**Kick-off: home companion robot**

A firm that rents out care equipment wants a companion for elderly people who live alone: a wheeled robot without arms, with a face on a screen. It finds its own way round a flat, makes video calls and brings small things on a tray. Units pass from client to client. They get bumped, dragged and wiped down, and the firm's own workshop repairs them. A battery change must not mean taking the body covers off.

We need 1,000 a year, as a middle-priced product.

- **Size:** at most 1,200 mm high in any attitude and 500 mm across. It must turn on the spot within that width. Mass at most 28 kg.
- **Tray:** 3 kg, at 600 to 800 mm above the floor, reachable from front and rear. A box 150 mm wide and 80 mm tall must pass right across it.
- **Driving:** 0.6 m/s, ramps of 1:12, door sills of 8 mm.
- **Duty:** 8 hours on a charge, recharged overnight.
- **Screen:** at least 280 mm diagonal. It must face people squarely at 1 m, with eyes 1.1 to 1.5 m above the floor.
- **Safety:** ISO 13482 applies. It must stop before stairs and have a hand-operated stop. Gaps that close as the head moves must stay at least 25 mm, for fingers. Staff must be able to wheel it away with a flat battery.
- **Spills:** indoor use only, but a drink spilt on the tray must not reach the electrics.
- **Dock:** the firm's charging dock is fixed. It touches two pads, 30 x 12 mm, 60 mm apart and centred 46 mm above the floor, and gives 29.4 V at 3 A.

We build small robots by hand with ordinary tools. Tooling has to pay for itself within a few thousand units.

---

**What the brief turns into**

I allow 22 kg for the robot, so 25 kg or 245 N with the tray loaded. A 1:12 ramp then takes 245 / 12 = 20 N. I limit braking to 1.5 m/s², which stops it from 0.6 m/s in 0.6² / (2 x 1.5) = 0.12 m. Rental adds a rough case: someone pushes the head, 950 mm up, until the robot tips. That takes less than 50 N in any direction, so 50 N loads the frame.

**Turning on the spot without tipping**

1. *Two driven wheels stand on the centre line of a round 440 mm base.* Driven wheels 120 mm further back would swing the nose through a radius of 220 + 120 = 340 mm, which breaks the 500 mm limit.

2. *Each wheel is a 24 V hub motor with a 140 x 45 mm tyre.* It has no gearbox or belt to service. Rated torque is 2 N m, so the pair pulls 2 x 2 / 0.07 = 57 N against the ramp's 20 N.

3. *The wheels are sprung and slide straight up and down, 10 mm each way.* A 100 mm swing arm would be simpler, but 2 N m would then shift the tyre's load by 20 N. Two 12 mm rods in linear bushings avoid that. The spring gives 30 N, and with the wheel unit's own weight each tyre carries 55 N. At a friction of 0.7 it grips to 55 x 0.7 x 0.07 = 2.7 N m, so the motor's 5 N m peak can't be used. A stiffer spring would grip better but unload the casters, which keep the robot upright.

4. *Six casters: four corners, nose and tail.* With the tray loaded they carry 245 - 110 = 135 N. Braking at 1.5 m/s² asks for about 22 x 1.5 x 0.25 + 3 x 1.5 x 0.75 = 11.6 N m, with the centre of mass estimated at 250 mm, and a 1:12 slope adds about 6, which makes 18 N m. Four corner casters, trailing 110 mm ahead of the axle, resist only 135 x 0.11 = 15 N m. The nose caster at 150 mm gives 20 N m; braking at 2 m/s² would take 22. Two raised wheels ahead of each roller split a sill into two smaller steps.

**A tray that is open from both sides**

5. *The head stands on an arch over the tray.* A 60 mm post through the middle of the 262 mm wide deck would leave 101 mm on each side, too little for the box. The arch is a 4 x 38 mm strip of S355 steel, hidden between covers.

6. *A steel spine carries everything above the base.* Load-bearing covers would save it, but each repair would then take the structure apart. The spine is a 60 x 50 mm channel, 1.5 mm thick. At its foot 50 N x 0.77 m = 38 N m over a section modulus of 1,870 mm³ gives 21 MPa.

7. *Spills are led outside.* Foam strips seal the tray's front and rear edges against the chest panels, a gable over the rear vents sheds drips, and an upstand rings the opening in the base cover.

**A head that moves, and gives way**

8. *The screen tilts from upright to 35 degrees back.* The two eye heights ask for about 7 and 27 degrees. A fixed screen would be 10 degrees off for both. A tilt of 10 degrees forward as well, on a neck 10 mm shorter, would bring the chin within 14 mm of the arch, where a finger needs 25.

9. *A self-locking worm gearmotor drives it.* The head's weight asks for an estimated 0.8 N m; the motor gives 1.5 rated and 2.5 peak. A spur gearmotor would need current or a brake to hold the head all day.

10. *A slip clutch protects the worm.* Three springs of 91 N on two linings slip at 3 x 91 x 0.35 x 2 x 0.0116 m = 2.2 N m. Two hands, at top and chin, can aim the head; a single push at the screen's middle lifts a caster first, at 17 N against 33. An absolute encoder on the head's side of the clutch still reads true. Pins stop the head about 3 degrees past its range.

11. *Two 15 x 24 x 5 mm bearings sit in milled supports dowelled to one block.* The head's 17 N hardly loads them. One coupling is hollow, with a 12 mm bore, so the head's leads pass along the axis and only twist.

**Stairs, stopping and flat batteries**

12. *Eight downward sensors ring the base.* The front pair looks 35 mm ahead of the trailing nose roller; braking from 0.3 m/s takes 30 mm. That isn't enough for 0.6 m/s, so a range sensor in the chest watches the floor about 740 mm ahead, and the motion board slows the robot to 0.2 m/s first. It keeps the same limit for all reversing, as no such sensor looks behind: that leaves 35 - 13 = 22 mm, or 0.11 s, to react.

13. *A stop button sits on the back, 657 mm up.* With the drive rail dead, relays short the motor phases and slow any rolling. A selector below the button opens that short, with or without power, so that staff can wheel the robot away.

**Power and leads**

14. *The 25.2 V, 12 Ah pack sits low between the wheels.* It holds 302 Wh, or 8.6 hours at an expected 35 W. It drops out through a hatch underneath.

15. *Leads climb inside and beside the spine.* Everything that the spine carries plugs into four sockets in the top plate. Motor leads loop beside their sliding carriers.

**Making 1,000 a year**

- Covers: injection moulded, mostly in 3 and 2.5 mm ABS, with the visor and cheek buttons in PC. The camera window and the screen's bezel are laser cut from acrylic. The volume should pay for moulds, though that isn't costed yet; in return every wall needs draft, and bosses and seams must follow the mould's opening direction.
- Frame: laser-cut and bent steel and 5052 aluminium. Stamping dies wouldn't pay. Clinch nuts give sheet its threads.
- Wheel carriers, axle caps and tilt parts: milled 6061, with seats that must line up within one piece cut in one set-up.
- Couplings and spring caps: turned from bar.
- Springs: coiled. Rubber pads and foam: die-cut. Three circuit boards: FR4, machine placed.
- Bought: hub motors, casters, battery, computers, motor driver, scanner, cameras, display, gearmotor, bearings, rods, switches and fasteners.

**Assembly and service**

1. Fit five casters and both wheel units to the 5 mm chassis plate.
2. Add fan, electronics deck, and top plate with scanner and spine.
3. Fit skirt, tail caster, pan and base cover, then the depth camera.
4. Add shelf, arch and tilt unit, and plug in the leads.
5. Slide in the tray from behind; close front and rear shells.
6. Fit neck covers, lugs and clutch, measure the torque at which the clutch slips, then fit the head.
7. Fit the battery from below.

A battery change means laying the robot down and undoing four hatch screws, one plug and four cradle screws. Taking off the rear shell exposes the upper plugs and the rubber plug over the fuses.

**Check against the brief**

- Height: met, 1,098 mm with the head leaning back. Width and turning circle: met, 440 mm.
- Mass: 22 kg estimated, to be weighed. I expect it to stay under 28 kg even if parts come out heavy, but the larger pack, brakes and low weight still to be added must share the 6 kg left.
- Tray: height met, 705 mm. The box passes: 80 mm up, the arch is still 178 mm wide. Headroom ends at 89 mm, so tall glasses don't fit under it. The 3 kg load is to be tested.
- Speed: met, 490 degrees/s on a 140 mm tyre is 0.6 m/s. Ramp: met on torque and grip. Braking downhill: missed with the load off centre. It takes 18 N m of the nose caster's 20, and 3 kg standing 100 mm forward adds 3. Downhill the limit must drop to 1 m/s², which makes 8 + 6 + 3 = 17 N m.
- Sill: to be tested. The pull over a 10 mm sill is estimated at 64 N against 73 N of grip (77 on the flat, less as the rising body eases the wheel springs). That is briefly more than the motors' rated 57 N, so it is taken slowly.
- Running time: missed with everything on, otherwise to be tested. The 8.6 hours need an average of 35 W, and the two 12 V supplies alone give (1.7 + 1.1) x 12 = 34 W when everything on them runs. The motion board adds 6 W, so the pack lasts 302 / 40 = 7.6 hours even before driving and ageing. It must be larger and heavier, sized from the measured load. Charging: 12 Ah / 3 A = 4 hours plus the final taper, met.
- Screen: met, 328 mm diagonal, and both eye heights lie within the tilt range.
- Finger gaps: met, even at the stop pins, 3 degrees forward of upright. There the chin hangs 59 mm below the tilt axis and clears the arch by 897 - 59 - 807 = 31 mm. Beside the neck, the head's underside clears the flared foot by 897 - 57 - 813 = 27 mm; a neck 10 mm shorter would leave 17. The front of the head's slot keeps over 30 mm to the neck, and its sides a steady 4 mm, which doesn't close.
- Stair stop and ISO 13482: to be tested. The underside is open at wheels and casters.
- Spills: missed at the speaker grilles, where a spill over the tray's rear edge can run in. They need a waterproof membrane. Otherwise to be tested.
- Bumps, dragging and wiping: to be tested, with the firm's own cleaning agents, as some crack ABS, PC and acrylic.
- Hand stop: missed on a ramp, where the robot still creeps. Wheeling with a flat battery: met on the level, where the selector frees both wheels. Over a sill it isn't shown: about 64 x 106 / 135 = 50 N at tray height makes 35 N m, and the casters lift at 16. Staff need a grip to raise the leading casters. Battery access: met, with all body covers on.
- Dock pads: met in size and place. They lie about 1.5 mm inside the skirt and face 8 degrees outward, so contact with the firm's dock is to be tested.
- Cost: not costed. Twenty moulds are the largest risk; their payback within a few thousand units must be worked out from quotes before they are ordered.

Three weak spots remain. It is no support to lean on: unloaded, the casters lift at (216 - 110) x 0.15 = 16 N m forward (19 if it weighs 24 kg) and (216 - 110) x 0.112 = 12 N m sideways, a push of 17 or 13 N at the screen. Casters nearer the 500 mm limit and more weight low down must raise this to what the ISO 13482 risk assessment asks. From about 2 kg more in all, stiffer wheel springs must carry a share, or the pull over sills, 64 x (135 + 20) / 135 = 73 N, uses up the grip. Without power it still creeps down a ramp. Each wheel needs a spring-applied brake with a hand release, above 25 x 0.07 / 2 = 0.9 N m: at the 28 kg limit and with the tray loaded, the ramp pulls 31 x 9.81 / 12 = 25 N. And the clutch's 2.2 N m lies close under the motor's 2.5, so each unit's slip torque is measured in step 6 and must lie between the motor's rated 1.5 and its peak of 2.5.

Not yet in the model that follows:

- Brakes and stability, which hold up its release.
- The larger pack, which must also be in before release, once the load is measured.
- The membrane behind the speaker grilles and the grip for staff, also due before release.

design.py (build123d, millimetres) builds the pieces and their assembly, and ends with product, the parts list, where each made piece names the folder of its shop programs. Its other words: bodies: what moves as one, the first standing still; joins: how the copies of a body hold; joints: a tree, each at 0 in the pose drawn; stops: copies that meet at the end of a range; rolls: how it runs on the floor; springs: their two ends; cables: drawn only; order: each copy with the way it comes from, and how far; show: about six seconds of the product at work; along: threaded on before the wire is fixed; carries: the load of its use; yearly: how many are made in a year; spec: the ratings, loads, sizes and flows of such a product; drives: what moves each axis; tools: tool points with their payload. Part 1 of 4:

FILE: design.py
"""Home companion robot: a two-wheeled base, a vase-shaped body with tray and arch, and a tilting screen head. It faces -x; its left is -y."""
import math
from functools import cache

from build123d import *


X, Y, Z = Vector(1, 0, 0), Vector(0, 1, 0), Vector(0, 0, 1)
SIDES = (-1, 1)
FRONT, REAR = SIDES
ON = (Align.CENTER, Align.CENTER, Align.MIN)
UNDER = (Align.CENTER, Align.CENTER, Align.MAX)


def pair(a, b):
    return [(a, -b), (a, b)]


def grid(a, b, at=(0, 0)):
    """The four corners of a pattern a by b."""
    return [(at[0] + i * a / 2, at[1] + j * b / 2) for i in SIDES for j in SIDES]


def polar(r, angle):
    return r * math.cos(math.radians(angle)), r * math.sin(math.radians(angle))


# Fasteners
PITCH = {2: 0.4, 3: 0.5, 4: 0.7, 5: 0.8, 6: 1.0}
CLEAR = {2: 2.4, 3: 3.4, 4: 4.5, 5: 5.5, 6: 6.6}  # ISO 273, medium
CLINCH = {3: (4.2, 6.3, 1.5), 4: (5.4, 7.9, 2), 5: (6.4, 8.7, 2), 6: (8.7, 11, 4)}  # shank, body, height
SPACER_AF = {3: 5.5, 4: 7, 6: 10}
INSERT_L = {3: 5, 4: 6}
TAPPING_D, TAPPING_L, TAPPING_PILOT = 2.9, 9.5, 2.3
FINE_D, FINE_L, FINE_PILOT = 2.2, 6.5, 1.7

# Covers
WALL, THIN, DRAFT, SEAM, BOND = 3, 2.5, 1, 0.3, 0.1
CORNER_R, ROOT_R, SHUT_OFF = 1.5, 0.8, 3  # inside corners of walls, roots of ribs and bosses, and the lean of edges along which a mould shuts
GATE_RELIEF, GATE_RELIEF_L, GATE_LIP = 0.8, 12, 0.5  # a pocket behind the lip of a seam takes the gate's vestige of the cover opposite
SHELL_GATE_Z, PANEL_GATE, BACK_GATE_Y = 440, (131, 658), 44
FOOT_GAP = 1.5  # the rear shell hangs on the spine, and stays clear of the bell at any length within its tolerance
VASE = ((219, 15), (216, 70), (209, 122), (197, 157), (172, 194), (145, 232), (120, 272), (105, 312), (98, 372), (105, 440), (122, 500),
        (140, 560), (151, 620), (154, 680), (146, 745), (128, 777), (101, 796), (65, 806), (20, 809))  # radius, height
CHEST = ((20, 430), (60, 442), (97, 472), (119, 511), (133, 552), (143, 602), (146, 655), (142, 715))  # radius, height
FACET_X, FACET_KNEE, FACET_TOE, FACET_END, FACET_RADII, FACET_BLEND = 60, 330, (108, 269), (230, 184), (120, 30), 3
SKIRT_Z, SKIRT_TOP, SKIRT_PROUD, SKIRT_EDGE = 25, 66, 1, 1
HUMP_TOP, HUMP_FOOT, HUMP_CROWN = 109, 61, 14
SKIRT_SCREWS = [polar(200, a * s) for a in (17, 64, 116, 163) for s in SIDES]
EYE_ANGLE, EYE_Z, EYE_PITCH, EYE_D, EYE_SLOT_Z, EYE_SLOT = 35, 48, 14, 7, 58, (13, 4)
CONTACT_Y, CONTACT_R, CONTACT_TOP, CONTACT, CONTACT_T, CONTACT_SCREW_R = 30, 217, 52, (30, 12), 1, 202  # dock's charge pads 30 x 12, 60 apart, sunk in the skirt
CONTACT_ANGLES = [s * math.degrees(math.asin(CONTACT_Y / CONTACT_R)) for s in SIDES]
CONTACT_SCREWS = [polar(CONTACT_SCREW_R, a) for a in CONTACT_ANGLES]
DOCK_EYE_Z, DOCK_EYE_D = 46, 8
RECESS_Z, RECESS_TOP, RECESS_END = 194, 225, 36
RECESS_NOSE, RECESS_WING = (-16, 52), (40, 180)
ROOF_SCREWS = pair(7, 75) + pair(31, 130)
BELL_SCREWS = pair(-107, 72) + pair(100, 85)
SPINE_WAY, SPINE_WAY_X, UPSTAND_H = (118, 106), 51, 8  # the way of spine and panel plugs lies over the top plate, and its upstand turns spills off to the deck's edge
FUSE_WAY, FUSE_WAY_D, BELL_DECK_T = (138, -37), 40, 3.5  # a rubber plug shuts it over the blade fuses
GASKET_W, GASKET_T, GASKET_SQUEEZE, COLLAR_T = 5, 4, 1.2, 3  # round the scanner, under a collar of the bell
SONAR_Z, SONAR_X, SONAR_BEZEL, SONAR_SINK, SONAR_WALL, SONAR_PITCH, SONAR_D = 118, 207, (52, 30), 0.5, 2, 22, 16
SONAR_FLANGE, SONAR_CAN_L = 5, 12
WINDOW, WINDOW_Z, WINDOW_T, WINDOW_EYE = (86, 22), 285, 1, 4
WINDOW_LEAN = math.degrees(math.atan2(FACET_TOE[0] - FACET_X, FACET_KNEE - FACET_TOE[1]))
WINDOW_PLANE = Plane((-FACET_X - (FACET_KNEE - WINDOW_Z) * math.tan(math.radians(WINDOW_LEAN)), 0, WINDOW_Z), -Y, (-X).rotate(Axis.Y, WINDOW_LEAN))
SHELL_SCREWS_Z = (385, 425)
MAIN_SWITCH, MAIN_SWITCH_HOLE = (-50, 405), (19.2, 12.9)  # rocker switch cut-out
OUTLET_Z, OUTLET_PITCH, OUTLET_COUNT, OUTLET = 325, 9, 5, (70, 3.5)
DRIP_Z, DRIP_HALF, DRIP_FALL, DRIP_T, DRIP_H, DRAIN = 376, 44, 9, 2, 6, (8, 3)  # a gable sheds spills past the vents, and a notch drains the rear chest panel
CHEST_WAY = ((78, 492), (108, 550), (122, 630), (128, 690))  # half width, height
PANEL_LOW, PANEL_FRONT, PANEL_HIGH = (54, 478), (62, 578), (73, 622)  # y and z of the chest panels' screws; a driver passes under the shelf's rear flange to the front pair
SCOOP, SCOOP_Z, SCOOP_X, SCOOP_LEAN, SLIT, SLIT_RISE = (76, 24), 493, 94, 30, (54, 6), 4
SCOOP_PLANE = Plane((-SCOOP_X, 0, SCOOP_Z), -Y, (-X).rotate(Axis.Y, -SCOOP_LEAN))  # the range sensor behind it watches the floor 740 ahead of the skirt
SLIT_Z = SCOOP_PLANE.from_local_coords((0, SLIT_RISE, -THIN / 2)).Z
STOP_Z, STOP_X, STOP_SEAT, STOP_HOLE = 657, 144, 26, 16.2  # 16 mm panel hole on the crest of the back, where the mushroom stands 19 proud
RELEASE_Z, RELEASE_X, RELEASE_SEAT, RELEASE_HOLE = 552, 126, 36, 22.3  # 22 mm panel hole, IEC 60947-5-1
GRILLE, GRILLE_PITCH, GRILLE_COUNT = (34, 3), 6.5, 5
HEART = ((0, 600), (70, 652), (70, 680), (55, 699), (28, 699), (0, 676))
HEART_T = 1.5
TRAY_Z, TRAY_EDGE, TRAY_R, TRAY_BLEND = 705, 5, 143, 2
TRAY_UNDER = TRAY_Z - TRAY_EDGE
LID_X, LID_R, LID_LEDGE, BIN_Z = 46, 133, 7, 668
TRAY_SLEEVES, TRAY_POSTS, TRAY_POST_L = pair(-75, 62), pair(35, 62), 35  # the sleeves go in after the tray, which slides in over the head's leads
TRAY_BOSSES = TRAY_SLEEVES + TRAY_POSTS
SEAL, SEAL_R, SEAL_ARC, SEAL_LIP = (4, 8), 138, 127, (1.4, 9)  # a foam strip on a lip under each edge of the tray, which the chest panel squeezes by 30%
SEAL_PLANE = Plane.XZ.rotated((0, 0, -SEAL_ARC / 2))
ARCH_HALF, ARCH_TOP, ARCH_R, LINER_T = 131, 794, 78, 2.5

# Neck and head; head sizes count from the tilt axis
TILT_Z, TILT_POSE, TILT_RANGE = 897, 0, (0, 35)  # high enough that the head's underside leaves a finger 25 to the arch and the neck's foot, up to the stop pins
NECK_R, NECK_Z, NECK_FLARE, NECK_HOLE = 30.5, 809.5, 7, 57
NECK_SLIT, NECK_SLIT_Z = (9, 2), 820
DRUM_R, DRUM_HALF, DRUM_HOLE, NECK_SCREW_Z = 36, 33, 26, -24
FACE_X, BACK_X, BACK_LEAN, HEAD_DEPTH, SCREEN_Z = -72, -9, 3.5, 76, 66
BACK_PLANE = Plane((BACK_X, 0, 0), Y, X.rotate(Axis.Y, BACK_LEAN))
HEAD_W, HEAD_H, HEAD_CROWN, HEAD_CORNER = 322, 243, 1500, 38
BACK_FOOT = -12.2  # the flat at the bottom of the rim that takes the gate
BACK_ROWS = ((0, 0), (6, 6), (15, 18), (26, 34), (35, 52))  # rise, inset
BEZEL_INSET, BEZEL_RISE, BEZEL_T = 10, 2, 1.5
SCREEN, DISPLAY, DISPLAY_T = (280, 170), (285, 178), 7
CHEEKS, CHEEK_D, CHEEK_SINK, CHEEK_PROUD, LENS_D = [(s * 164, SCREEN_Z - 39) for s in SIDES], 35, 8, 1, 30
MICS, MIC_D = [(s * 59, SCREEN_Z + 101) for s in SIDES], 13
VISOR_W, VISOR_Z, VISOR_H, VISOR_DEPTH, VISOR_T = 80, SCREEN_Z + 106, 16, 22, 1.5
LENS_GAP, LENS_L, FACE_CAMERA_SCREWS = 0.5, 7, [(s * 14, 0) for s in SIDES]
GUSSET_T, GUSSET_H, GUSSET_SLOPE = 1.5, 8, 20  # a gusset behind each side of the visor's notch
NECK_SLOT_W, NECK_SLOT_X, NECK_SLOT_TOP = 69, -67, 28  # up to the stop pins its front leaves a finger 30 to the neck and its flared foot
SLOT_WALL_Y, SLOT_WALL_FOOT, SLOT_WALL_TOP, SLOT_WALL_LEAN = 36.4, -54.3, -25, 0.8
HEAD_POSTS, HEAD_POST_L = grid(230, 198, (0, SCREEN_Z)), 50
HEAD_VENTS = [(s * 70, z + 7 * k) for s in SIDES for z in (10, 100) for k in range(4)]

# Chassis and running gear
CHASSIS_Z, CHASSIS_T, CHASSIS_R = SKIRT_TOP, 5, 212
CHASSIS_TOP = CHASSIS_Z + CHASSIS_T
WHEEL_D, WHEEL_W, WHEEL_Y, AXLE_D, AXLE_FLAT = 140, 45, 160, 16, 6.5
AXLE_Z = WHEEL_D / 2
WHEEL_WAY, WHEEL_WELL_TOP = (152, 53), 37
CASTERS = grid(256, 224) + [(s * 168, 0) for s in SIDES]  # four corners, nose and tail, as far out as they can swivel: the casters lift at 16 N m forward, or at 2.6 m/s2 on the level with the tray loaded
CASTER_HOLES, CASTER_PLATE, CASTER_T, CASTER_WAY, CASTER_MOUTH = (35, 46), (47, 58), 2.5, 92, 56
ROLLER_D, ROLLER_W, TRAIL = 50, 18, 18
CLIMBER_W, CLIMBER_TRAIL, CLIMBER_LIFT = 6, 2, 5  # raised wheels ahead of each roller halve a 10 sill: loaded, it takes a pull of 64 N where the tyres give 73
CARRIER_Y, CARRIER_W, WHEEL_TRAVEL = 120, 28, 10  # each wheel slides straight up and down, so its torque doesn't change its load
CLAMP_L, CLAMP_H, CLAMP_SCREWS, CAP_H, CAP_GAP = 44, 21.5, grid(30, 16), 21, 1
PAD_D, PAD_T = 26, 6
ROD_X, ROD_D, ROD_THREAD, LINEAR_D, LINEAR_L = 41, 12, 12, 21, 57  # LM12LUU
TOWER_L, TOWER_H, TOWER_FLOOR = 32, 60, 2
ROD_L = TOWER_H + 2 * (WHEEL_TRAVEL + PAD_T)
RODS = grid(2 * ROD_X, 2 * CARRIER_Y)
BRIDGE_Z, BRIDGE_T = CHASSIS_TOP + ROD_L, 4
SPIGOT_D, SPIGOT_L, SPRING_CAP_D, SPRING_CAP_T = 15.5, 12, 24, 3
SPRING_D, SPRING_WIRE, SPRING_COILS, SPRING_FREE, SPRING_SEAT = 20, 1.6, 10, 92, 2  # 30 N as fitted: with its own weight each tyre carries 55 N, and grips to 2.7 N m either way
LEAD_WAY, LEAD_WAY_Y = (20, 40), 102  # the notch in which a motor's lead rides
BATTERY, BATTERY_Z = (120, 130, 73), 36
BATTERY_WINDOW = (BATTERY[0] + 4, BATTERY[1] + 4)
PLUG_AT, PLUG, PLUG_NOSE = (-54, 50), (8, 16, 16), (6, 14, 7)  # XT60I
CRADLE_T, CRADLE_W, CRADLE_HALF, CRADLE_SCREWS = 2, 96, 85, grid(154, 60)
PAN_R, PAN_RIM, HATCH_WAY, HATCH_R, HATCH_SCREWS = 215, 10, (176, 140), 20, grid(190, 44)
CLIFF_ANGLES = [s * a for s in SIDES for a in (156, 122, 58, 24)]  # one on each side of each corner caster: an edge at any angle is seen 50 before its trailing roller or a tyre meets it
CLIFF_R, CLIFF, CLIFF_EAR, CLIFF_BOSS, CLIFF_WAY_R = 203, (12, 20), 12, 9, 196
CLIFF_PLACES = [Rot(0, 0, a) * Pos(CLIFF_R, 0) for a in CLIFF_ANGLES]
CLIFF_SCREWS = [polar(CLIFF_R - CLIFF_EAR, a) for a in CLIFF_ANGLES]
FAN_X, FAN, FAN_H, FAN_HOLES = -115, 60, 15, 50  # 60 mm fan
INLET_X, INLET = -110, (70, 4)

# Frame
PILLARS, LOW_PILLAR, HIGH_PILLAR = grid(186, 104), 43, 60
DECK_Z, DECK_T, DECK, DECK_TAIL = CHASSIS_TOP + LOW_PILLAR, 2, (356, 140), (78, 168)
DECK_TOP = DECK_Z + DECK_T
TOP_Z, TOP_T = DECK_TOP + HIGH_PILLAR, 3
SPINE_Z = TOP_Z + TOP_T
SPINE_X, SPINE_DEPTH, SPINE_W, SPINE_T = 3, 50, 60, 1.5
SPINE_MID = SPINE_X + SPINE_DEPTH / 2
FLANGE, FLANGE_T, FLANGE_HOLES, FLANGE_WAY = (68, 100), 4, (50, 80), (36, 44)
SHELF_Z, SHELF_T, SHELF_X, SHELF_HALF, SHELF_DROPS, SHELF_WING = 650, 3, 100, 85, (85, 52), (70, 256)
SHELF_TOP = SHELF_Z + SHELF_T
SPINE_L = SHELF_Z - SPINE_Z - 2 * FLANGE_T
SHELL_POST_L = 50
CORE_T, CORE_W, CORE_GAP, CORE_TOE, CORE_SCREWS = 4, 38, 4, 96, grid(20, 216)
CORE_TOP = ARCH_TOP + CORE_GAP + CORE_T
SCANNER_X, SCANNER, SCANNER_HOLES = -124, (54, 50, 24), (40, 36)
SCANNER_LEAD_WAY = 20  # its lead leaves underneath, inside the gasket; the hole passes a USB-A plug
SPEAKER_Y, SPEAKER, SPEAKER_EARS = 32, (42, 36, 22), 52

# Tilt unit and head frame
SUPPORT_Y, SUPPORT_T, SUPPORT_LEG, SUPPORT_W, SUPPORT_SHOULDER, SUPPORT_TOP = 17, 8, 22, 40, 22, 30
NECK_BLOCK, BLOCK_SCREWS, SUPPORT_SCREW_Z, DOWEL_D, DOWEL_L, DOWELS = (32, 2 * SUPPORT_Y, 25), grid(20, 20), 8, 4, 16, [(s * 7, 20) for s in SIDES]
DOWEL_SLOT = (DOWEL_D + 0.6, DOWEL_D + 0.02)
TILT_PIN_R, TILT_PIN_D, TILT_PIN_L, TILT_SLOT_HALF = 23.5, 5, 24, 19  # the pins meet the ends of their slots 3 degrees past the range
TILT_PIN_AT = polar(TILT_PIN_R, 90 + sum(TILT_RANGE) / 2)
TILT_PIN_SEAT = TILT_PIN_D - 0.02  # press fit for an ISO 2338 m6 pin
BEARING = (15, 24, 5)  # 6802
JOURNAL_D, SEAT_D, END_FLOAT = BEARING[0] - 0.01, BEARING[1] - 0.02, 0.2  # g6, so that the couplings slide out by hand, and N7
LUG_Y, LUG_T, LUG_R, LUG_BORE, LUG_SCREWS_Z = 34, 8, 22, 18, (-13, 35)
LUG_KNEE = (3, 30)
COUPLING_D, COUPLING_T, COUPLING_SCREWS = 42, 3, [polar(17.5, 60 + 120 * k) for k in range(3)]
CABLE_BORE = 12  # passes a JST XH-2 or GH-4 plug beside the other lead
LINING_D, LINING_BORE, LINING_T, CLUTCH_T, CLUTCH_SCREW = 28, 18.5, 1, 2, (4, 20)
CLUTCH_SPRING_D, CLUTCH_WIRE, CLUTCH_COILS, CLUTCH_FREE = 7.4, 1.4, 5, 15.5  # 3 x 91 N on two linings: the head slips at 2.2 N m, under the worm's peak; a push at the screen's middle lifts a caster first, at 17 N against 33
CLUTCH_STACK = COUPLING_T + 2 * LINING_T + CLUTCH_T
CLUTCH_SPRING_L = CLUTCH_SCREW[1] - CLUTCH_STACK
SET_SCREW_Y, SET_SCREW_L, SET_SCREW_ANGLE, KEY_WAY_D = 28, 5, 60, 7
GEARBOX, GEARBOX_TOP, GEARBOX_SCREWS, SHAFT_D, SHAFT_FLAT, SHAFT_L = (38, 44, 21), 17, grid(30, 28, (0, -4)), 8, 3, 16
SHAFT_END, GEARBOX_SPIGOT = -15.5, (22, 2)
MAGNET, MAGNET_Y = (24, 17, 3), 29  # a ring on the cable coupling, which is screwed to the head: the encoder reads true when the clutch has slipped
ENCODER_SCREWS, ENCODER_BUSH, ENCODER_GAP, ENCODER_SOCKET_X, ENCODER_SOCKET = GEARBOX_SCREWS[:2], 3, 1.5, -24, (6, 8, 5)
PLATE_X, PLATE_T, PLATE = -59.5, 2, (244, 210)
PLATE_BACK = PLATE_X + PLATE_T
TONGUE_W, TONGUE_Z, TONGUE_GAP = 60, -10, 0.5  # bent back to the drum, it roofs the neck's slot
DISPLAY_SCREWS = grid(220, 150, (0, SCREEN_Z))

# Electrics
BATTERY_WAY = (105, -20)
GROMMETS, GROMMET_D = [*(polar(CLIFF_WAY_R, a) for a in CLIFF_ANGLES), BATTERY_WAY], 18  # their 14 bore passes XT30 and JST VH-2 plugs
LANES, LANE_Y, HARNESS_CLIPS_Z = {FRONT: 18, REAR: 40}, 15, (340, 590)  # cables inside the spine
RANGE_LANE, STOP_LANE, SPEAKER_LANE, OUTER_LANE_Y, CABLE_CLIPS_Z = 12, 32, 48, 35, (330, 470)  # and outside it
CORE_LANE, TIE_Y, TIE_Z = CORE_W / 2 + 3.5, 42, 710
DRIVER_X, COMPUTER_X, CASE, CASE_EARS, SOCKET_Z = -41, 41, (76, 110, 32), (60, 122), 16
BOARD_T, STANDOFF_L = 1.6, 8
BOARD_Z = DECK_Z + STANDOFF_L
POWER_X, POWER_BOARD = 139, (72, 160)
MOTION_X, MOTION_BOARD = -138, (68, 112)
MIC_BOARD_AT, MIC_BOARD = (-80, 60), (64, 70)
HEAD_PC_AT, HEAD_PC = (10, 105), (100, 70)
FOAM = (50, 100)
CAMERA, CAMERA_BACK, CAMERA_SCREW_Y, CAMERA_BRACKET_W, CAMERA_BRACKET_T, CAMERA_BRACKET_Z = (76, 18, 20), 25, 15, 46, 2, 304
PANEL_PLUGS = {"Switch": (-38, (26, 10)), "Network": (-5, (15, 12)), "Body": (13, (22, 8)), "USB": (40, (16, 8))}  # y and size: what stands above the bell plugs into the top plate
PANEL_LATCHES = {"Switch": 1, "Network": -1, "Body": 1}  # the side on which each latch lies, toward a gap for the thumb
PANEL_X, PANEL_EARS, PANEL_SOCKET_L, PANEL_SOCKET_H, PANEL_PLUG_H, PANEL_MOUTH = 90, 40, 48, 14, 26, 9
PANEL_NOSE_H, PANEL_NOSE_WALL, PANEL_PLAY = 11, 1.5, 0.5  # each socket's nose stands through the plate, so that the latches work above it
PANEL_PLUG_TOP = PANEL_NOSE_H - PANEL_MOUTH + PANEL_PLUG_H
LATCH_W, LATCH_T, LATCH_BARB, RAMP_H, RAMP_Z, LATCH_NOTCH = 4, 1.2, 0.6, 1.4, 7, (8, 4)


def board_holes(size, at=(0, 0)):
    return grid(size[0] - 9, size[1] - 9, at)


POWER_HOLES = board_holes(POWER_BOARD) + [(0, 0)]
BOARD_SCREWS = [(POWER_X + x, y) for x, y in POWER_HOLES] + board_holes(MOTION_BOARD, (MOTION_X, 0))
SOCKET_SCREWS = [(PANEL_X + s * PANEL_EARS / 2, y) for y, _ in PANEL_PLUGS.values() for s in SIDES]
CASE_SCREWS = grid(*CASE_EARS, (DRIVER_X, 0)) + grid(*CASE_EARS, (COMPUTER_X, 0))
HEAD_BOARD_SCREWS = board_holes(MIC_BOARD, MIC_BOARD_AT) + board_holes(HEAD_PC, HEAD_PC_AT)
CASTER_SCREWS = [p for at in CASTERS for p in grid(*CASTER_HOLES, at)]
FAN_SCREWS = grid(FAN_HOLES, FAN_HOLES, (FAN_X, 0))
SPINE_SCREWS = grid(*FLANGE_HOLES, (SPINE_MID, 0))
SPEAKER_SCREWS = [(s * SPEAKER_Y + e * SPEAKER_EARS / 2, PANEL_HIGH[1]) for s in SIDES for e in SIDES]


# ---------------------------------------------------------------- bodies that the covers are cut from

def across(x):
    """A sketch plane at x, with y to the right and z up."""
    return Plane.YZ.offset(x)


def level(z):
    return Plane.XY.offset(z)


def peg(at, way, d, length, draft=DRAFT):
    """A round boss or core pin, d across where it starts, that widens by the draft."""
    place, end = Plane(at, z_dir=way), d / 2 + length * math.tan(math.radians(draft))
    return Solid.make_cone(d / 2, end, length, place) if draft else Solid.make_cylinder(d / 2, length, place)


def insert_hole(at, way, m, depth):
    """The seat of a heat-set insert, cored on to the depth."""
    seat = INSERT_L[m] + 1
    return peg(at, way, m + 1, seat, 0) + peg(Vector(at) + way * seat, way, m + 0.4, depth - seat, -0.6)


def well_bore(at, way, m, length):
    """The counterbore and clearance hole of a screw well whose floor bears at 'at'."""
    return peg(Vector(at) + way * THIN, way, 2 * m + 1, length) + peg(Vector(at) - way, way, CLEAR[m], THIN + 2, 0)


def well(at, way, m, length, inset=0):
    return peg(Vector(at) + way * inset, way, 2 * m + 5 - 2 * inset, length)


def drafted(outline, start, end, grow):
    """A body from outline(0) on one plane to outline(grow) on another."""
    return Solid.make_loft([(plane * outline(g)).faces()[0].outer_wire() for plane, g in ((start, 0), (end, grow))], ruled=True)


def stadium(size, at=(0, 0), more=0):
    """The outline of a slot, for any growth."""
    def outline(grow):
        with BuildSketch() as s:
            with Locations(at):
                SlotOverall(size[0] + 2 * (grow + more), size[1] + 2 * (grow + more))
        return s.sketch
    return outline


def rounded_box(size, r, at=(0, 0), more=0):
    """The outline of a rectangle with round corners, for any growth."""
    def outline(grow):
        with BuildSketch() as s:
            with Locations(at):
                RectangleRounded(size[0] + 2 * (grow + more), size[1] + 2 * (grow + more), r + grow + more)
        return s.sketch
    return outline


def shared_edges(faces, others):
    rims = set(others.edges())
    return faces.edges().filter_by(lambda edge: edge in rims)


def inside_corners(part, z):
    """The edges along which a wall, rib or boss rises from the level faces at z."""
    floors = part.faces().filter_by(Plane.XY).filter_by_position(Axis.Z, z - 0.01, z + 0.01)
    walls = part.faces().filter_by(lambda face: (face.center().Z - z) * floors[0].normal_at().Z > 0.01)
    return shared_edges(floors, walls)


@cache
def meridian(rows, inset, low, high):
    """The half section of a round body between two heights, set in from its skin."""
    skin = Edge.make_spline([Vector(row) for row in rows])
    steps = [k / (3 * len(rows)) for k in range(3 * len(rows) + 1)]
    points = [skin @ t + (skin % t).rotate(Axis.Z, 90) * inset for t in steps]
    with BuildSketch() as s:
        with BuildLine():
            Spline(*points)
            Polyline(points[-1], (0, points[-1].Y), (0, points[0].Y), points[0])
        make_face()
        with Locations((0, low)):
            Rectangle(1000, high - low, align=ON[1:], mode=Mode.INTERSECT)
    return s.face()


@cache
def round_body(rows, inset, low=0, high=1000, seam=0):
    """The meridian turned about z, starting at the angle 'seam'."""
    return Solid.revolve((Plane.XZ * meridian(rows, inset, low, high)).rotate(Axis.Z, seam), 360, Axis.Z)


@cache
def below_wave(lift=0):
    """All that lies under the skirt's upper edge, which rises over each wheel."""
    with BuildPart() as p:
        with BuildSketch(Plane.XZ) as s:
            half = [(HUMP_CROWN, HUMP_TOP + lift), (HUMP_FOOT, SKIRT_TOP + lift), (300, SKIRT_TOP + lift), (300, -50)]
            Polygon(*[(-x, z) for x, z in half], *half[::-1], align=None)
            fillet(s.vertices().filter_by_position(Axis.X, -100, 100), 30)
        extrude(amount=300, both=True)
    return p.part


@cache
def body_half(side, inset=0, past=0):
    """The front or rear half of the vase above the bell, flattened by its facet. It reaches 'past' beyond its open edges."""
    low = (RECESS_TOP if side == FRONT else RECESS_Z + FOOT_GAP) - past
    with BuildPart() as p:
        with BuildSketch(Plane.XZ) as s:
            corners = [(-50, 900), (-50, 150), (FACET_END[0], 150), FACET_END, FACET_TOE, (FACET_X, FACET_KNEE), (FACET_X, 900)]
            Polygon(*[(side * x, z) for x, z in corners][::side], align=None)
            for z, r in zip((FACET_KNEE, FACET_TOE[1]), FACET_RADII):
                fillet(s.vertices().filter_by_position(Axis.Y, z - 1, z + 1), r)
            if inset:
                offset(amount=-inset)
            with Locations((side * (200 - past), 500)):
                Rectangle(400, 1000, mode=Mode.INTERSECT)
        extrude(amount=250, both=True)
        add(round_body(VASE, inset, low, seam=90 + 90 * side), mode=Mode.INTERSECT)
        if inset in (0, WALL):  # the soft edge of the arch, which runs down each side of the facet, and the corner behind it
            fillet(p.edges().filter_by(GeomType.BSPLINE).sort_by(SortBy.LENGTH)[-1], CORNER_R if inset else FACET_BLEND)
    return p.part


def arch_outline(grow=0, low=TRAY_UNDER):
    """The opening under the arch, in y and z."""
    with BuildSketch() as s:
        lean = math.tan(math.radians(DRAFT))
        half = [(ARCH_HALF + grow - (z - TRAY_Z) * lean, z) for z in (low, ARCH_TOP + grow)]
        Polygon(*half, *[(-y, z) for y, z in half[::-1]], align=None)
        fillet(s.vertices().group_by(Axis.Y)[-1], ARCH_R + grow)
    return s.sketch


@cache
def shell_opening():
    """The way through the rear shell, turned round for the front one: the arch, and below it the opening that a chest panel covers."""
    with BuildPart() as p:
        with BuildSketch(Plane.YZ):
            add(arch_outline())
            half = [*CHEST_WAY, (CHEST_WAY[-1][0], TRAY_Z)]
            Polygon(*half, *[(-y, z) for y, z in half[::-1]], align=None)
            with Locations([(s * PANEL_LOW[0], PANEL_LOW[1]) for s in SIDES]):
                Circle(CLEAR[4] / 2)
        extrude(amount=FACET_X + 5)
        split(bisect_by=across(FACET_X - WALL - 0.5))
    return p.part


@cache
def chest_half(side, inset=0, past=0):
    """The bulge of the chest beyond the facet."""
    with BuildPart() as p:
        add(round_body(CHEST, inset, high=TRAY_UNDER - SEAM + past, seam=90 + 90 * side))
        with Locations((side * (FACET_X - past + 100), 0, 600)):
            Box(200, 400, 400, mode=Mode.INTERSECT)
    return p.part


def head_outline(grow=0):
    """The head seen from the front: straight sides, crowned top and bottom, round corners."""
    with BuildSketch() as s:
        with Locations((0, SCREEN_Z)):
            Rectangle(HEAD_W + 2 * grow, 2 * HEAD_H)
        for way in SIDES:
            with Locations((0, SCREEN_Z + way * (HEAD_CROWN - HEAD_H / 2))):
                Circle(HEAD_CROWN + grow, mode=Mode.INTERSECT)
        fillet(s.vertices(), HEAD_CORNER + max(grow, grow / 2 - 5))
    return s.sketch


HEAD_FLARE, BACK_FLARE = (round(depth * math.tan(math.radians(DRAFT)), 1) for depth in (HEAD_DEPTH, BACK_FOOT - FACE_X))


@cache
def head_body(inset=0, front=0, past=0):
    with BuildPart() as p:
        add(drafted(lambda g: head_outline(g - inset), across(FACE_X + front), across(FACE_X + HEAD_DEPTH + past), HEAD_FLARE))
        fillet(p.faces().sort_by(Axis.X)[0].edges(), 4.5 - inset)
        split(bisect_by=BACK_PLANE.offset(past), keep=Keep.BOTTOM)
    return p.part


@cache
def back_body(inset=0):
    """The crown of the head's back; set in, it reaches 1 past the rim."""
    rows = [(-bool(inset), inset)] + [(rise - inset, step + inset / 5) for rise, step in BACK_ROWS[1:]]
    return Solid.make_loft([(BACK_PLANE.offset(rise) * head_outline(HEAD_FLARE - step)).faces()[0].outer_wire() for rise, step in rows])


@cache
def neck_body(inset=0):
    """The +y half of the neck with its flared foot, and of the drum round the tilt axis."""
    foot, r = NECK_Z - TILT_Z, NECK_R - inset
    with BuildPart() as p:
        with BuildSketch(Plane((0, 0, 0), -Y, -X)):
            with BuildLine():
                toe, knee = (r + NECK_FLARE - inset, foot + 1), (r, foot + 14)
                Polyline(knee, (r, -5), (0, -5), (0, foot - bool(inset)), (toe[0], foot - bool(inset)), toe)
                TangentArc(knee, toe, tangent=(0, -1))
            make_face()
        revolve(axis=Axis.Z)
        with BuildSketch() as s:
            Polygon((0, -5), (DRUM_R - inset, -5), (DRUM_R - inset - 0.7, DRUM_HALF - inset), (0, DRUM_HALF - inset), align=None)
            fillet(s.vertices().group_by(Axis.Y)[-1].sort_by(Axis.X)[-1], THIN / 2 if inset else 1.5)
        revolve(axis=Axis.Y)
        split(bisect_by=Plane((0, -bool(inset), 0), z_dir=Y))
        if not inset:
            fillet(p.edges().filter_by(GeomType.BSPLINE).sort_by(SortBy.LENGTH)[-1], ROOT_R)  # where the neck runs into the drum
    return p.part


def before_recess_wall(shift, low, high):
    """What lies in front of the recess's rear wall, which leans forward for draft."""
    def outline(grow):
        with BuildSketch() as s:
            half = [(x + shift + grow, y) for x, y in (RECESS_NOSE, RECESS_WING)] + [(-250, RECESS_WING[1])]
            Polygon(*half, *[(x, -y) for x, y in half[::-1]], align=None)
        return s.sketch
    return drafted(outline, level(low), level(high), -(high - low) * math.tan(math.radians(2 * DRAFT)))


def lid_outline(grow=0):
    with BuildSketch() as s:
        Circle(LID_R + grow)
        with Locations((LID_X - grow - 200, 0)):
            Rectangle(400, 400, mode=Mode.SUBTRACT)
        fillet(s.vertices().group_by(Axis.X)[0], 12 + grow)
    return s.sketch


def bin_body(more=0):
    """The lid's rebate and the bin under it."""
    rebate = drafted(lambda g: lid_outline(g + more), level(TRAY_Z - THIN - more), level(TRAY_Z - 1 if more else TRAY_Z + 1), 0.1)
    return rebate + drafted(lambda g: lid_outline(g + more - LID_LEDGE - 1), level(BIN_Z - more), level(TRAY_Z - 2), 1)


def scoop_body(more=0):
    with BuildPart() as p:
        add(drafted(stadium(SCOOP, (0, SCOOP_Z), more), across(15 - SCOOP_X), across(-SCOOP_X - 40), 1.5))
        split(bisect_by=SCOOP_PLANE.offset(-more))
        fillet(p.faces().sort_by(Axis.X)[-1].edges(), THIN / 2 + more)
    return p.part


def tilt_slot(width):
    """The arc over the tilt axis in which a stop pin runs."""
    with BuildSketch() as s:
        SlotArc(Edge.make_three_point_arc(*(polar(TILT_PIN_R, 90 + k * TILT_SLOT_HALF) for k in (-1, 0, 1))), width)
    return s.sketch


def eye_plane(side, r=0):
    """The upright plane of a skirt sensor, r from the middle, looking outward."""
    out = Vector(polar(1, 180 - side * EYE_ANGLE))
    return Plane(out * r, Z.cross(out), out)


def eye_outline(grow=0):
    with BuildSketch() as s:
        with Locations([(s * EYE_PITCH / 2, EYE_Z) for s in SIDES]):
            Circle(EYE_D / 2 + grow)
    return s.sketch


def eye_slots():
    """The slot over each pair of holes, seen from the front."""
    with BuildSketch() as s:
        with Locations([(side * polar(VASE[1][0], EYE_ANGLE)[1], EYE_SLOT_Z) for side in SIDES]):
            SlotOverall(*EYE_SLOT)
    return s.sketch


def dock_outline():  # windows of the charge pads and the dock receiver
    with BuildSketch() as s:
        with Locations([(side * CONTACT_Y, CONTACT_TOP - CONTACT[1] / 2) for side in SIDES]):
            Rectangle(CONTACT[0] + 1, CONTACT[1] + 1)
        with Locations((0, DOCK_EYE_Z)):
            Circle(DOCK_EYE_D / 2)
    return s.sketch


# ---------------------------------------------------------------- covers of the base

def make_skirt_band(drilled=True):
    lug_z = SKIRT_TOP - WALL
    with BuildPart() as p:
        with BuildSketch(Plane.XZ.rotated((0, 0, 45))) as s:
            add(meridian(VASE, -SKIRT_PROUD, SKIRT_Z, HUMP_TOP + 5))
            with Locations(s.vertices().sort_by(Axis.X)[-1]):
                RegularPolygon(SKIRT_EDGE, 4, mode=Mode.SUBTRACT)  # a broken edge, which leaves a flat for the gates
            add(meridian(VASE, WALL - SKIRT_PROUD, 0, 200), mode=Mode.SUBTRACT)
        revolve(axis=Axis.Z)
        add(below_wave(), mode=Mode.INTERSECT)
        with BuildSketch(level(lug_z)):  # lugs under the chassis
            for x, y in SKIRT_SCREWS + CONTACT_SCREWS:
                with Locations(Location((x, y), math.degrees(math.atan2(y, x))) * Pos(12, 0)):
                    SlotCenterToCenter(24, 18)
            Circle(VASE[1][0] - 1, mode=Mode.INTERSECT)
            with Locations(SKIRT_SCREWS):
                Circle(CLEAR[4] / 2, mode=Mode.SUBTRACT)
        extrude(amount=WALL)
        for x, y in CONTACT_SCREWS:
            add(peg((x, y, CONTACT_TOP), Z, 6.5, lug_z - CONTACT_TOP + 1))
            add(peg((x, y, CONTACT_TOP), Z, TAPPING_PILOT, 11, -0.55), mode=Mode.SUBTRACT)
        for side in SIDES if drilled else ():
            extrude(eye_plane(side, 212) * eye_outline(), amount=12, mode=Mode.SUBTRACT)
        extrude(across(-160) * eye_slots(), amount=-40, mode=Mode.SUBTRACT)
        extrude(across(208) * dock_outline(), amount=15, mode=Mode.SUBTRACT)
    return p.part


def caster_mouths(more=0):
    """The gaps in the pan's rim through which the rollers swing."""
    flare = (PAN_RIM + 2) * math.tan(math.radians(SHUT_OFF))
    mouth = drafted(rounded_box((CASTER_WAY, CASTER_MOUTH), 1, (CASTER_WAY / 2, 0), more), level(SKIRT_Z - 1), level(SKIRT_Z + PAN_RIM + 1), flare)
    return [Location((x, y), math.degrees(math.atan2(y, x))) * mouth for x, y in CASTERS]


def make_bottom_pan():
    floor, seat = SKIRT_Z + WALL, SKIRT_TOP - WALL
    with BuildPart() as p:
        add(peg((0, 0, SKIRT_Z), Z, 2 * PAN_R, PAN_RIM, 2))
        add(peg((0, 0, floor), Z, 2 * (PAN_R - THIN), PAN_RIM, 2), mode=Mode.SUBTRACT)
        for side in SIDES:  # wheel wells
            add(drafted(rounded_box(WHEEL_WAY, 6, (0, side * WHEEL_Y), THIN), level(WHEEL_WELL_TOP), level(floor - 1), 0.5))
            add(drafted(rounded_box(WHEEL_WAY, 6, (0, side * WHEEL_Y)), level(WHEEL_WELL_TOP + 1), level(SKIRT_Z - 1), 0.6), mode=Mode.SUBTRACT)
        fillet(inside_corners(p.part, floor), CORNER_R)
        with BuildPart(mode=Mode.PRIVATE) as post:  # a screw well with its rounded root
            add([well(Z * seat, -Z, 4, seat - floor + 1), peg(Z * floor, -Z, 20, 1, 0)])
            fillet(inside_corners(post.part, floor), CORNER_R)
        with Locations(SKIRT_SCREWS):
            add(post.part)
        add([well_bore((x, y, seat), -Z, 4, seat) for x, y in SKIRT_SCREWS], mode=Mode.SUBTRACT)
        add([peg((x, y, floor + CLIFF_BOSS), -Z, 6.5, CLIFF_BOSS + 1) for x, y in CLIFF_SCREWS])
        add([peg((x, y, floor + CLIFF_BOSS), -Z, TAPPING_PILOT, CLIFF_BOSS, 0) for x, y in CLIFF_SCREWS], mode=Mode.SUBTRACT)
        add([peg((x, y, floor + 4), -Z, 8, 5) for x, y in HATCH_SCREWS])
        with BuildSketch(level(SKIRT_Z)):
            RectangleRounded(*HATCH_WAY, HATCH_R)
            with Locations(CASTERS):
                Circle(CASTER_WAY / 2)
            with Locations(HATCH_SCREWS):
                Circle(2)
            with Locations(CLIFF_PLACES):
                RectangleRounded(CLIFF[0] + 2 * SEAM, CLIFF[1] + 2 * SEAM, 1)
            with Locations((INLET_X, 0)):  # air comes in here and round the casters
                with GridLocations(8, 0, 2, 1):
                    SlotOverall(*INLET, rotation=90)
        extrude(amount=PAN_RIM - 2, mode=Mode.SUBTRACT)
        add(caster_mouths(), mode=Mode.SUBTRACT)
    return p.part


def make_battery_hatch():
    with BuildPart() as p:
        with BuildSketch():
            add(rounded_box(HATCH_WAY, HATCH_R)(4))
            RectangleRounded(2 * HATCH_SCREWS[-1][0] + 14, 2 * HATCH_SCREWS[-1][1] + 16, 7)
            with Locations(HATCH_SCREWS):
                Circle(CLEAR[3] / 2, mode=Mode.SUBTRACT)
        extrude(amount=-THIN)
        with BuildSketch():  # locating lip
            add(rounded_box(HATCH_WAY, HATCH_R)(-0.4))
            add(rounded_box(HATCH_WAY, HATCH_R)(-1.9), mode=Mode.SUBTRACT)
        extrude(amount=THIN)
    return p.part


def spine_way(more=0):
    return rounded_box(SPINE_WAY, 4, (SPINE_WAY_X, 0), more)


def scanner_way(more=0):
    return rounded_box(SCANNER, 4, (SCANNER_X, 0), 1 + more)


def make_bell_cover():
    collar_z, under = SPINE_Z + GASKET_T - GASKET_SQUEEZE, RECESS_Z - BELL_DECK_T
    with BuildPart() as p:
        add(round_body(VASE, 0, SKIRT_Z, RECESS_Z, 45))
        with BuildSketch(Plane.XZ.rotated((0, 0, 80))):  # the soft shoulder along the recess
            with BuildLine():
                shoulder = TangentArc((163, RECESS_Z + 0.2), (181, RECESS_Z - 9), tangent=(1, -0.1))
                Polyline(shoulder @ 1, (190, RECESS_Z + 5), shoulder @ 0)
            make_face()
        revolve(axis=Axis.Z, revolution_arc=200, mode=Mode.SUBTRACT)
        add(round_body(VASE, WALL, 0, under, 45), mode=Mode.SUBTRACT)
        fillet(p.edges().filter_by(Plane.XY).filter_by_position(Axis.Z, under - 0.1, under + 0.1), WALL)
        add(below_wave(SEAM), mode=Mode.SUBTRACT)
        add([well((x, y, SPINE_Z), Z, 4, RECESS_Z - SPINE_Z - 1) for x, y in BELL_SCREWS])
        add([well_bore((x, y, SPINE_Z), Z, 4, 20) for x, y in BELL_SCREWS], mode=Mode.SUBTRACT)
        add([peg((x, y, RECESS_Z - 9), Z, 6.5, 7) for x, y in ROOF_SCREWS])
        add(drafted(spine_way(WALL), level(RECESS_Z - 1), level(RECESS_Z + UPSTAND_H), -0.2))
        add(drafted(spine_way(), level(RECESS_Z - THIN), level(RECESS_Z + UPSTAND_H), 0.2), mode=Mode.SUBTRACT)
        add(drafted(scanner_way(COLLAR_T), level(RECESS_Z - 2), level(collar_z), -0.2))
        add(drafted(scanner_way(), level(RECESS_Z - THIN), level(collar_z), 0.2), mode=Mode.SUBTRACT)
        fillet(inside_corners(p.part, under) + inside_corners(p.part, RECESS_Z).filter_by_position(Axis.Y, -SPINE_WAY[1], SPINE_WAY[1]), CORNER_R)
        with BuildSketch(level(RECESS_Z)):
            add([spine_way()(0), scanner_way()(0)])
            with Locations(FUSE_WAY):
                Circle(FUSE_WAY_D / 2)
            with Locations(ROOF_SCREWS):
                Circle(TAPPING_PILOT / 2)
        extrude(amount=-10, mode=Mode.SUBTRACT)
        extrude(Plane.YZ * stadium(SONAR_BEZEL, (0, SONAR_Z))(BOND), amount=230, both=True, mode=Mode.SUBTRACT)
    return p.part


def sonar_body(more=0):
    """The bezel's outline, drawn through the bell's rear wall."""
    return drafted(stadium(SONAR_BEZEL, (0, SONAR_Z), more), across(SONAR_X - SONAR_CAN_L), across(SONAR_X + 8), -0.2)


def bell_body(inset):
    return round_body(VASE, inset, SKIRT_Z, RECESS_Z, 45)


def make_sonar_bezel():
    """The rear one, in place. Its face follows the bell, its flange is bonded behind the wall all round, and the sensor's board seats on its two tubes."""
    tubes = [(SONAR_X - SONAR_CAN_L, s * SONAR_PITCH / 2, SONAR_Z) for s in SIDES]
    with BuildPart() as p:
        add(sonar_body())
        add(sonar_body(SONAR_FLANGE) & bell_body(WALL + BOND))
        add(bell_body(WALL + BOND + SONAR_WALL), mode=Mode.SUBTRACT)
        add(sonar_body(-SONAR_WALL) & bell_body(SONAR_SINK + SONAR_WALL), mode=Mode.SUBTRACT)
        add([peg(at, X, SONAR_D + 3.2, SONAR_CAN_L + 6, 0.6) for at in tubes])
        add(bell_body(SONAR_SINK), mode=Mode.INTERSECT)
        add([peg(at, X, SONAR_D + 0.4, SONAR_CAN_L + 6, -0.55) for at in tubes], mode=Mode.SUBTRACT)
    return p.part


def make_recess_roof():
    with BuildPart() as p:
        add(before_recess_wall(21, RECESS_Z, RECESS_Z + THIN))  # feet
        with Locations((0, 0, RECESS_Z)):
            Box(200, SPINE_WAY[1] + 14, 20, mode=Mode.SUBTRACT)
        add(before_recess_wall(THIN, RECESS_Z, RECESS_TOP + THIN))
        fillet(p.edges().group_by(Axis.Z)[-1].filter_by_position(Axis.X, RECESS_NOSE[0], RECESS_WING[0]), CORNER_R + THIN)
        add(before_recess_wall(0, RECESS_Z - 1, RECESS_TOP), mode=Mode.SUBTRACT)
        fillet(inside_corners(p.part, RECESS_TOP) + inside_corners(p.part, RECESS_Z + THIN), CORNER_R)
        add(round_body(VASE, WALL + SEAM, RECESS_Z - 5, RECESS_TOP + 10), mode=Mode.INTERSECT)
        with Locations([(x, y, RECESS_Z) for x, y in ROOF_SCREWS]):
            Cylinder(CLEAR[3] / 2, 3 * THIN, mode=Mode.SUBTRACT)
    return p.part


# ---------------------------------------------------------------- covers of the body

SEAM_TABS, SEAM_TAB_L = (260, 370, 480, 590), 20


def seam_tabs(outer, inner, length, grow):
    """Strips along the inside of the side seams, from the seam to x = length."""
    def strip(z):
        return lambda g: meridian(VASE, outer, z - g, z + SEAM_TAB_L + g) - meridian(VASE, inner + g, 0, 1000)
    right = [drafted(strip(z), across(0), across(length), grow) for z in SEAM_TABS]
    return right + [tab.mirror(Plane.XZ) for tab in right]


def neck_hole(side, more=0):
    return Solid.make_cylinder(NECK_HOLE / 2 + more, 100, Plane((0, 0, ARCH_TOP), X * -side, Z))


def seam_relief(more=0):
    """The pocket in the front shell's seam that faces the rear shell's gate"""
    half = GATE_RELIEF_L / 2 + more
    return Solid.extrude(across(0) * meridian(VASE, GATE_LIP - more, SHELL_GATE_Z - half, SHELL_GATE_Z + half), X * -(GATE_RELIEF + more))


def panel_relief(side):
    """The pocket in a facet under the chest panel's gate; the panel's rim hides it"""
    with BuildPart() as p:
        with BuildSketch(across(side * FACET_X)):
            with Locations(PANEL_GATE):
                SlotOverall(GATE_RELIEF_L, WALL, rotation=90)
        extrude(amount=GATE_RELIEF, both=True)
    return p.part


def make_front_shell():
    boss_x = SPINE_X - SHELL_POST_L
    with BuildPart() as p:
        add(body_half(FRONT))
        add(body_half(FRONT, WALL, 1) - seam_tabs(2, WALL + 1.4, -30, 0.5), mode=Mode.SUBTRACT)
        add(seam_tabs(WALL + 0.2, WALL + 1.3, 3, -0.1))
        add(shell_opening().rotate(Axis.Z, 180), mode=Mode.SUBTRACT)
        add(neck_hole(FRONT), mode=Mode.SUBTRACT)
        add([seam_relief(), panel_relief(FRONT)], mode=Mode.SUBTRACT)
        for z in SHELL_SCREWS_Z:
            add(peg((boss_x, 0, z), -X, 9, FACET_X + boss_x - 1))
            add(insert_hole((boss_x, 0, z), -X, 4, FACET_X + boss_x - WALL), mode=Mode.SUBTRACT)
        extrude(WINDOW_PLANE.offset(-WINDOW_T) * stadium(WINDOW, (0, 0.4))(0.7), amount=3, dir=-X, mode=Mode.SUBTRACT)
        extrude(WINDOW_PLANE.offset(-WINDOW_T) * stadium(WINDOW)(-3), amount=6, dir=X, both=True, mode=Mode.SUBTRACT)
    return p.part


def drip_outline(grow=0):
    with BuildSketch() as s:
        upper = [(k * (DRIP_HALF + grow), DRIP_Z + grow - abs(k) * DRIP_FALL) for k in (1, 0, -1)]
        Polygon(*upper, *[(y, z - DRIP_T - 2 * grow) for y, z in upper[::-1]], align=None)
    return s.sketch

def make_rear_shell():
    web = SPINE_X + SPINE_T
    with BuildPart() as p:
        add(body_half(REAR))
        add(body_half(REAR, WALL, 1), mode=Mode.SUBTRACT)
        add(shell_opening(), mode=Mode.SUBTRACT)
        add(neck_hole(REAR), mode=Mode.SUBTRACT)
        add([recess_end(), panel_relief(REAR)], mode=Mode.SUBTRACT)
        add([well((web, 0, z), X, 4, FACET_X - web - 1) for z in SHELL_SCREWS_Z])
        add([well_bore((web, 0, z), X, 4, FACET_X) for z in SHELL_SCREWS_Z], mode=Mode.SUBTRACT)
        add(drafted(drip_outline, across(FACET_X - 1), across(FACET_X + DRIP_H), -0.2))
        with BuildSketch(across(FACET_X - WALL - 1)):
            with Locations(MAIN_SWITCH):
                Rectangle(*MAIN_SWITCH_HOLE)
            with Locations([(0, OUTLET_Z + k * OUTLET_PITCH) for k in range(OUTLET_COUNT)]):
                SlotOverall(*OUTLET)
        extrude(amount=20, mode=Mode.SUBTRACT)
    return p.part


def recess_end(more=0):
    """The notch in which the scanner's recess ends on each side."""
    with BuildPart() as p:
        with BuildSketch(Plane.XZ) as s:
            Polygon((-10, 150), (RECESS_END + more + 8, 150), (RECESS_END + more - 3, RECESS_TOP + more - 0.6), (-10, RECESS_TOP + more + 0.2), align=None)
            fillet(s.vertices().sort_by(Axis.X)[2], 16 + more)
        extrude(amount=250, both=True)
    return p.part


def make_depth_window():
    with BuildPart() as p:
        with BuildSketch():
            SlotOverall(*WINDOW)
            Circle(WINDOW_EYE / 2, mode=Mode.SUBTRACT)  # for the colour lens
        extrude(amount=WINDOW_T)
    return p.part


def panel_screws(side, high):
    (y, z), x = (PANEL_FRONT if side == FRONT else PANEL_HIGH, SHELF_X) if high else (PANEL_LOW, FACET_X)
    return [(side * x, s * y, z) for s in SIDES]


def make_front_chest_panel():
    bosses = panel_screws(FRONT, False) + panel_screws(FRONT, True)
    with BuildPart() as p:
        add(chest_half(FRONT))
        with BuildPart(mode=Mode.SUBTRACT) as hollow:
            add(chest_half(FRONT, WALL, 1))
            add(scoop_body(THIN), mode=Mode.SUBTRACT)
            fillet(hollow.edges(Select.NEW), THIN / 2)
            add([peg(at, -X, 9, 40) for at in bosses], mode=Mode.SUBTRACT)
            fillet(hollow.edges(Select.NEW), ROOT_R)
        add([insert_hole(at, -X, 4, 21.5) for at in bosses], mode=Mode.SUBTRACT)
        add(scoop_body(), mode=Mode.SUBTRACT)
        extrude(across(-SCOOP_X) * stadium(SLIT, (0, SLIT_Z))(0), amount=2 * WALL, both=True, mode=Mode.SUBTRACT)
    return p.part


def stop_seat(more=0):
    return peg((STOP_X - more, 0, STOP_Z), X, STOP_SEAT + 2 * more, 40, 3)


def release_seat(more=0):
    return peg((RELEASE_X - more, 0, RELEASE_Z), X, RELEASE_SEAT + 2 * more, 40, 3)


def drain_notch(more=0):
    """It crosses the rim at the chest's lowest point."""
    return drafted(rounded_box((DRAIN[0], 20), 1, (0, CHEST[1][1]), more), across(FACET_X - 1), across(FACET_X + DRAIN[1] + more), -0.3)


def make_rear_chest_panel():
    with BuildPart() as p:
        add(chest_half(REAR))
        inside = [stop_seat(THIN), release_seat(THIN), *[peg(at, X, 9, 40) for at in panel_screws(REAR, False)], *[well(at, X, 4, 40) for at in panel_screws(REAR, True)]]
        add(chest_half(REAR, WALL, 1) - inside, mode=Mode.SUBTRACT)
        add([insert_hole(at, X, 4, 21.5) for at in panel_screws(REAR, False)], mode=Mode.SUBTRACT)
        add([well_bore(at, X, 4, 40) for at in panel_screws(REAR, True)], mode=Mode.SUBTRACT)
        add(stop_seat() + peg((STOP_X - 5, 0, STOP_Z), X, STOP_HOLE, 10, 0), mode=Mode.SUBTRACT)
        add([release_seat() + peg((RELEASE_X - 5, 0, RELEASE_Z), X, RELEASE_HOLE, 10, 0), drain_notch()], mode=Mode.SUBTRACT)
        with BuildSketch(across(SHELF_X)):
            with Locations([(s * SPEAKER_Y, PANEL_HIGH[1]) for s in SIDES]):
                with GridLocations(0, GRILLE_PITCH, 1, GRILLE_COUNT):
                    SlotOverall(*GRILLE)
        extrude(amount=60, mode=Mode.SUBTRACT)
    return p.part


def make_heart_badge():
    with BuildPart() as p:
        with BuildSketch(across(-100)) as s:
            Polygon(*HEART, *[(-y, z) for y, z in HEART[-2:0:-1]], align=None)
            fillet(s.vertices(), 3)
        extrude(amount=-60)
        add(round_body(CHEST, -BOND - HEART_T), mode=Mode.INTERSECT)
        add(round_body(CHEST, -BOND), mode=Mode.SUBTRACT)
    return p.part


def make_tray():
    post_top = SHELF_TOP + TRAY_POST_L
    with BuildPart() as p:
        with BuildSketch(level(TRAY_UNDER)):
            Rectangle(400, 2 * ARCH_HALF - 1)
            Rectangle(2 * (FACET_X - WALL - 1), 2 * (ARCH_HALF + LINER_T))  # ledges for the liner
        extrude(amount=TRAY_EDGE, taper=2)
        with BuildSketch(Plane.YZ) as s:  # the blend along its front and rear edge
            Polygon((0, TRAY_UNDER), (TRAY_R, TRAY_UNDER), (TRAY_R - 0.2, TRAY_Z), (0, TRAY_Z), align=None)
            fillet(s.vertices().group_by(Axis.Y)[-1].sort_by(Axis.X)[-1], TRAY_BLEND)
        revolve(axis=Axis.Z, mode=Mode.INTERSECT)
        with BuildSketch(level(TRAY_UNDER)):
            Circle(TRAY_R - WALL)
            Rectangle(400, 2 * (ARCH_HALF - WALL) - 1, mode=Mode.INTERSECT)
        extrude(amount=TRAY_EDGE - WALL, mode=Mode.SUBTRACT)
        add(bin_body(THIN))
        with BuildSketch(level(TRAY_Z - WALL)):
            Circle(SEAL_R)
            Circle(SEAL_R - SEAL_LIP[0], mode=Mode.SUBTRACT)
            Rectangle(2 * polar(SEAL_R, SEAL_ARC / 2)[0], 400, mode=Mode.SUBTRACT)
        extrude(amount=WALL - TRAY_EDGE - SEAL_LIP[1], taper=0.6)
        (front, y), (rear, _) = TRAY_SLEEVES[1], TRAY_POSTS[1]
        ribs = [((rear - front, 1.4), ((rear + front) / 2, s * y)) for s in SIDES] + [((1.4, 2 * y), (x, 0)) for x in (front, (front + rear) / 2, rear)]
        add([drafted(rounded_box(size, 0.3, at), level(TRAY_Z - 12), level(TRAY_Z - 2), 0.15) for size, at in ribs])
        add([peg((x, y, post_top), Z, 9, TRAY_Z - post_top - 1) for x, y in TRAY_BOSSES])
        add([insert_hole((x, y, post_top), Z, 4, TRAY_Z - post_top - WALL) for x, y in TRAY_BOSSES], mode=Mode.SUBTRACT)
        add(bin_body(), mode=Mode.SUBTRACT)
        fillet(inside_corners(p.part, BIN_Z) + inside_corners(p.part, TRAY_UNDER), CORNER_R)
        fillet(p.edges().group_by(Axis.Z)[0], CORNER_R + THIN)
    return p.part


def make_tray_lid():
    with BuildPart() as p:
        with BuildSketch():
            add(lid_outline(-0.5))
            with Locations((LID_R, 0)):
                Circle(14, mode=Mode.SUBTRACT)  # finger notch
        extrude(amount=THIN)
    return p.part


def make_arch_liner():
    half = FACET_X - WALL - 0.1
    with BuildPart() as p:
        with BuildSketch(Plane.YZ):
            add(arch_outline(LINER_T, TRAY_Z))
            add(arch_outline(), mode=Mode.SUBTRACT)
        extrude(amount=FACET_X, both=True)
        with BuildSketch(Plane.XZ):
            with Locations((0, TRAY_Z)):
                Trapezoid(2 * half, 100, 89.4, align=ON[1:])
        extrude(amount=200, both=True, mode=Mode.INTERSECT)
        with BuildSketch(level(ARCH_TOP)):  # a key reaches the neck's four screws
            with Locations(BLOCK_SCREWS):
                Circle(5.5)
        extrude(amount=LINER_T, mode=Mode.SUBTRACT)
    return p.part


# ---------------------------------------------------------------- covers of neck and head, about the tilt axis

NECK_SEAT = (0, SUPPORT_Y + SUPPORT_T, NECK_SCREW_Z)


def key_way(more=0):
    """The notch in the drum's edge through which a key reaches the coupling's set screw"""
    x, z = polar(DRUM_R - THIN / 2, SET_SCREW_ANGLE - TILT_POSE)
    return peg((x, SET_SCREW_Y - KEY_WAY_D / 2 - more, z), Y, KEY_WAY_D + 2 * more, 12, SHUT_OFF)


def make_neck_shroud():
    with BuildPart() as p:
        add(neck_body())
        add(neck_body(THIN) - well(NECK_SEAT, Y, 3, 10), mode=Mode.SUBTRACT)
        add([well_bore(NECK_SEAT, Y, 3, 10), peg((0, 0, 0), Y, DRUM_HOLE, 50, 0), key_way()], mode=Mode.SUBTRACT)
        with BuildSketch(Plane.XZ):
            add(tilt_slot(TILT_PIN_D + 2))
            with Locations((0, NECK_SLIT_Z - TILT_Z)):
                SlotOverall(*NECK_SLIT, rotation=90)
        extrude(amount=-50, mode=Mode.SUBTRACT)
        split(bisect_by=Plane((0, 0, NECK_Z - TILT_Z + 0.05), z_dir=Z.rotate(Axis.X, 0.7)))
    return p.part


def visor_notch(grow=0):
    return rounded_box((VISOR_W, 60), 5, (0, VISOR_Z + 30))(grow)


def neck_slot(lean, more=0):
    """The way of the neck through the head's underside and back. Its sides close in toward the front by the lean."""
    with BuildPart() as p:
        with BuildSketch(level(-100)) as s:
            half = [(x, NECK_SLOT_W / 2 + more + (x - BACK_X) * math.tan(math.radians(lean))) for x in (NECK_SLOT_X - more, BACK_X + 20)]
            Polygon(*[(x, -y) for x, y in half], *half[::-1], align=None)
            fillet(s.vertices().group_by(Axis.X)[0], 2 + more)
        extrude(amount=100)
    return p.part


def slot_walls():
    """The block that the neck's slot leaves as a wall on each side, which keeps fingers out of the head"""
    with BuildPart() as p:
        for x, taper in ((FACE_X + WALL, 0), (BACK_X, 0.6)):
            with BuildSketch(across(x)):
                with Locations((0, SLOT_WALL_FOOT)):
                    Rectangle(2 * (SLOT_WALL_Y - taper), SLOT_WALL_TOP - SLOT_WALL_FOOT - taper, align=ON[1:])
        loft()
        split(bisect_by=BACK_PLANE.offset(-1), keep=Keep.BOTTOM)
    return p.part


FACE_INSIDE, GUSSET_TOP = FACE_X + BEZEL_T + THIN, SCREEN_Z + (HEAD_H - WALL) / 2
GUSSET_PLANE = Plane((FACE_INSIDE, 0, GUSSET_TOP - GUSSET_H), Y, Z.rotate(Axis.Y, -GUSSET_SLOPE))
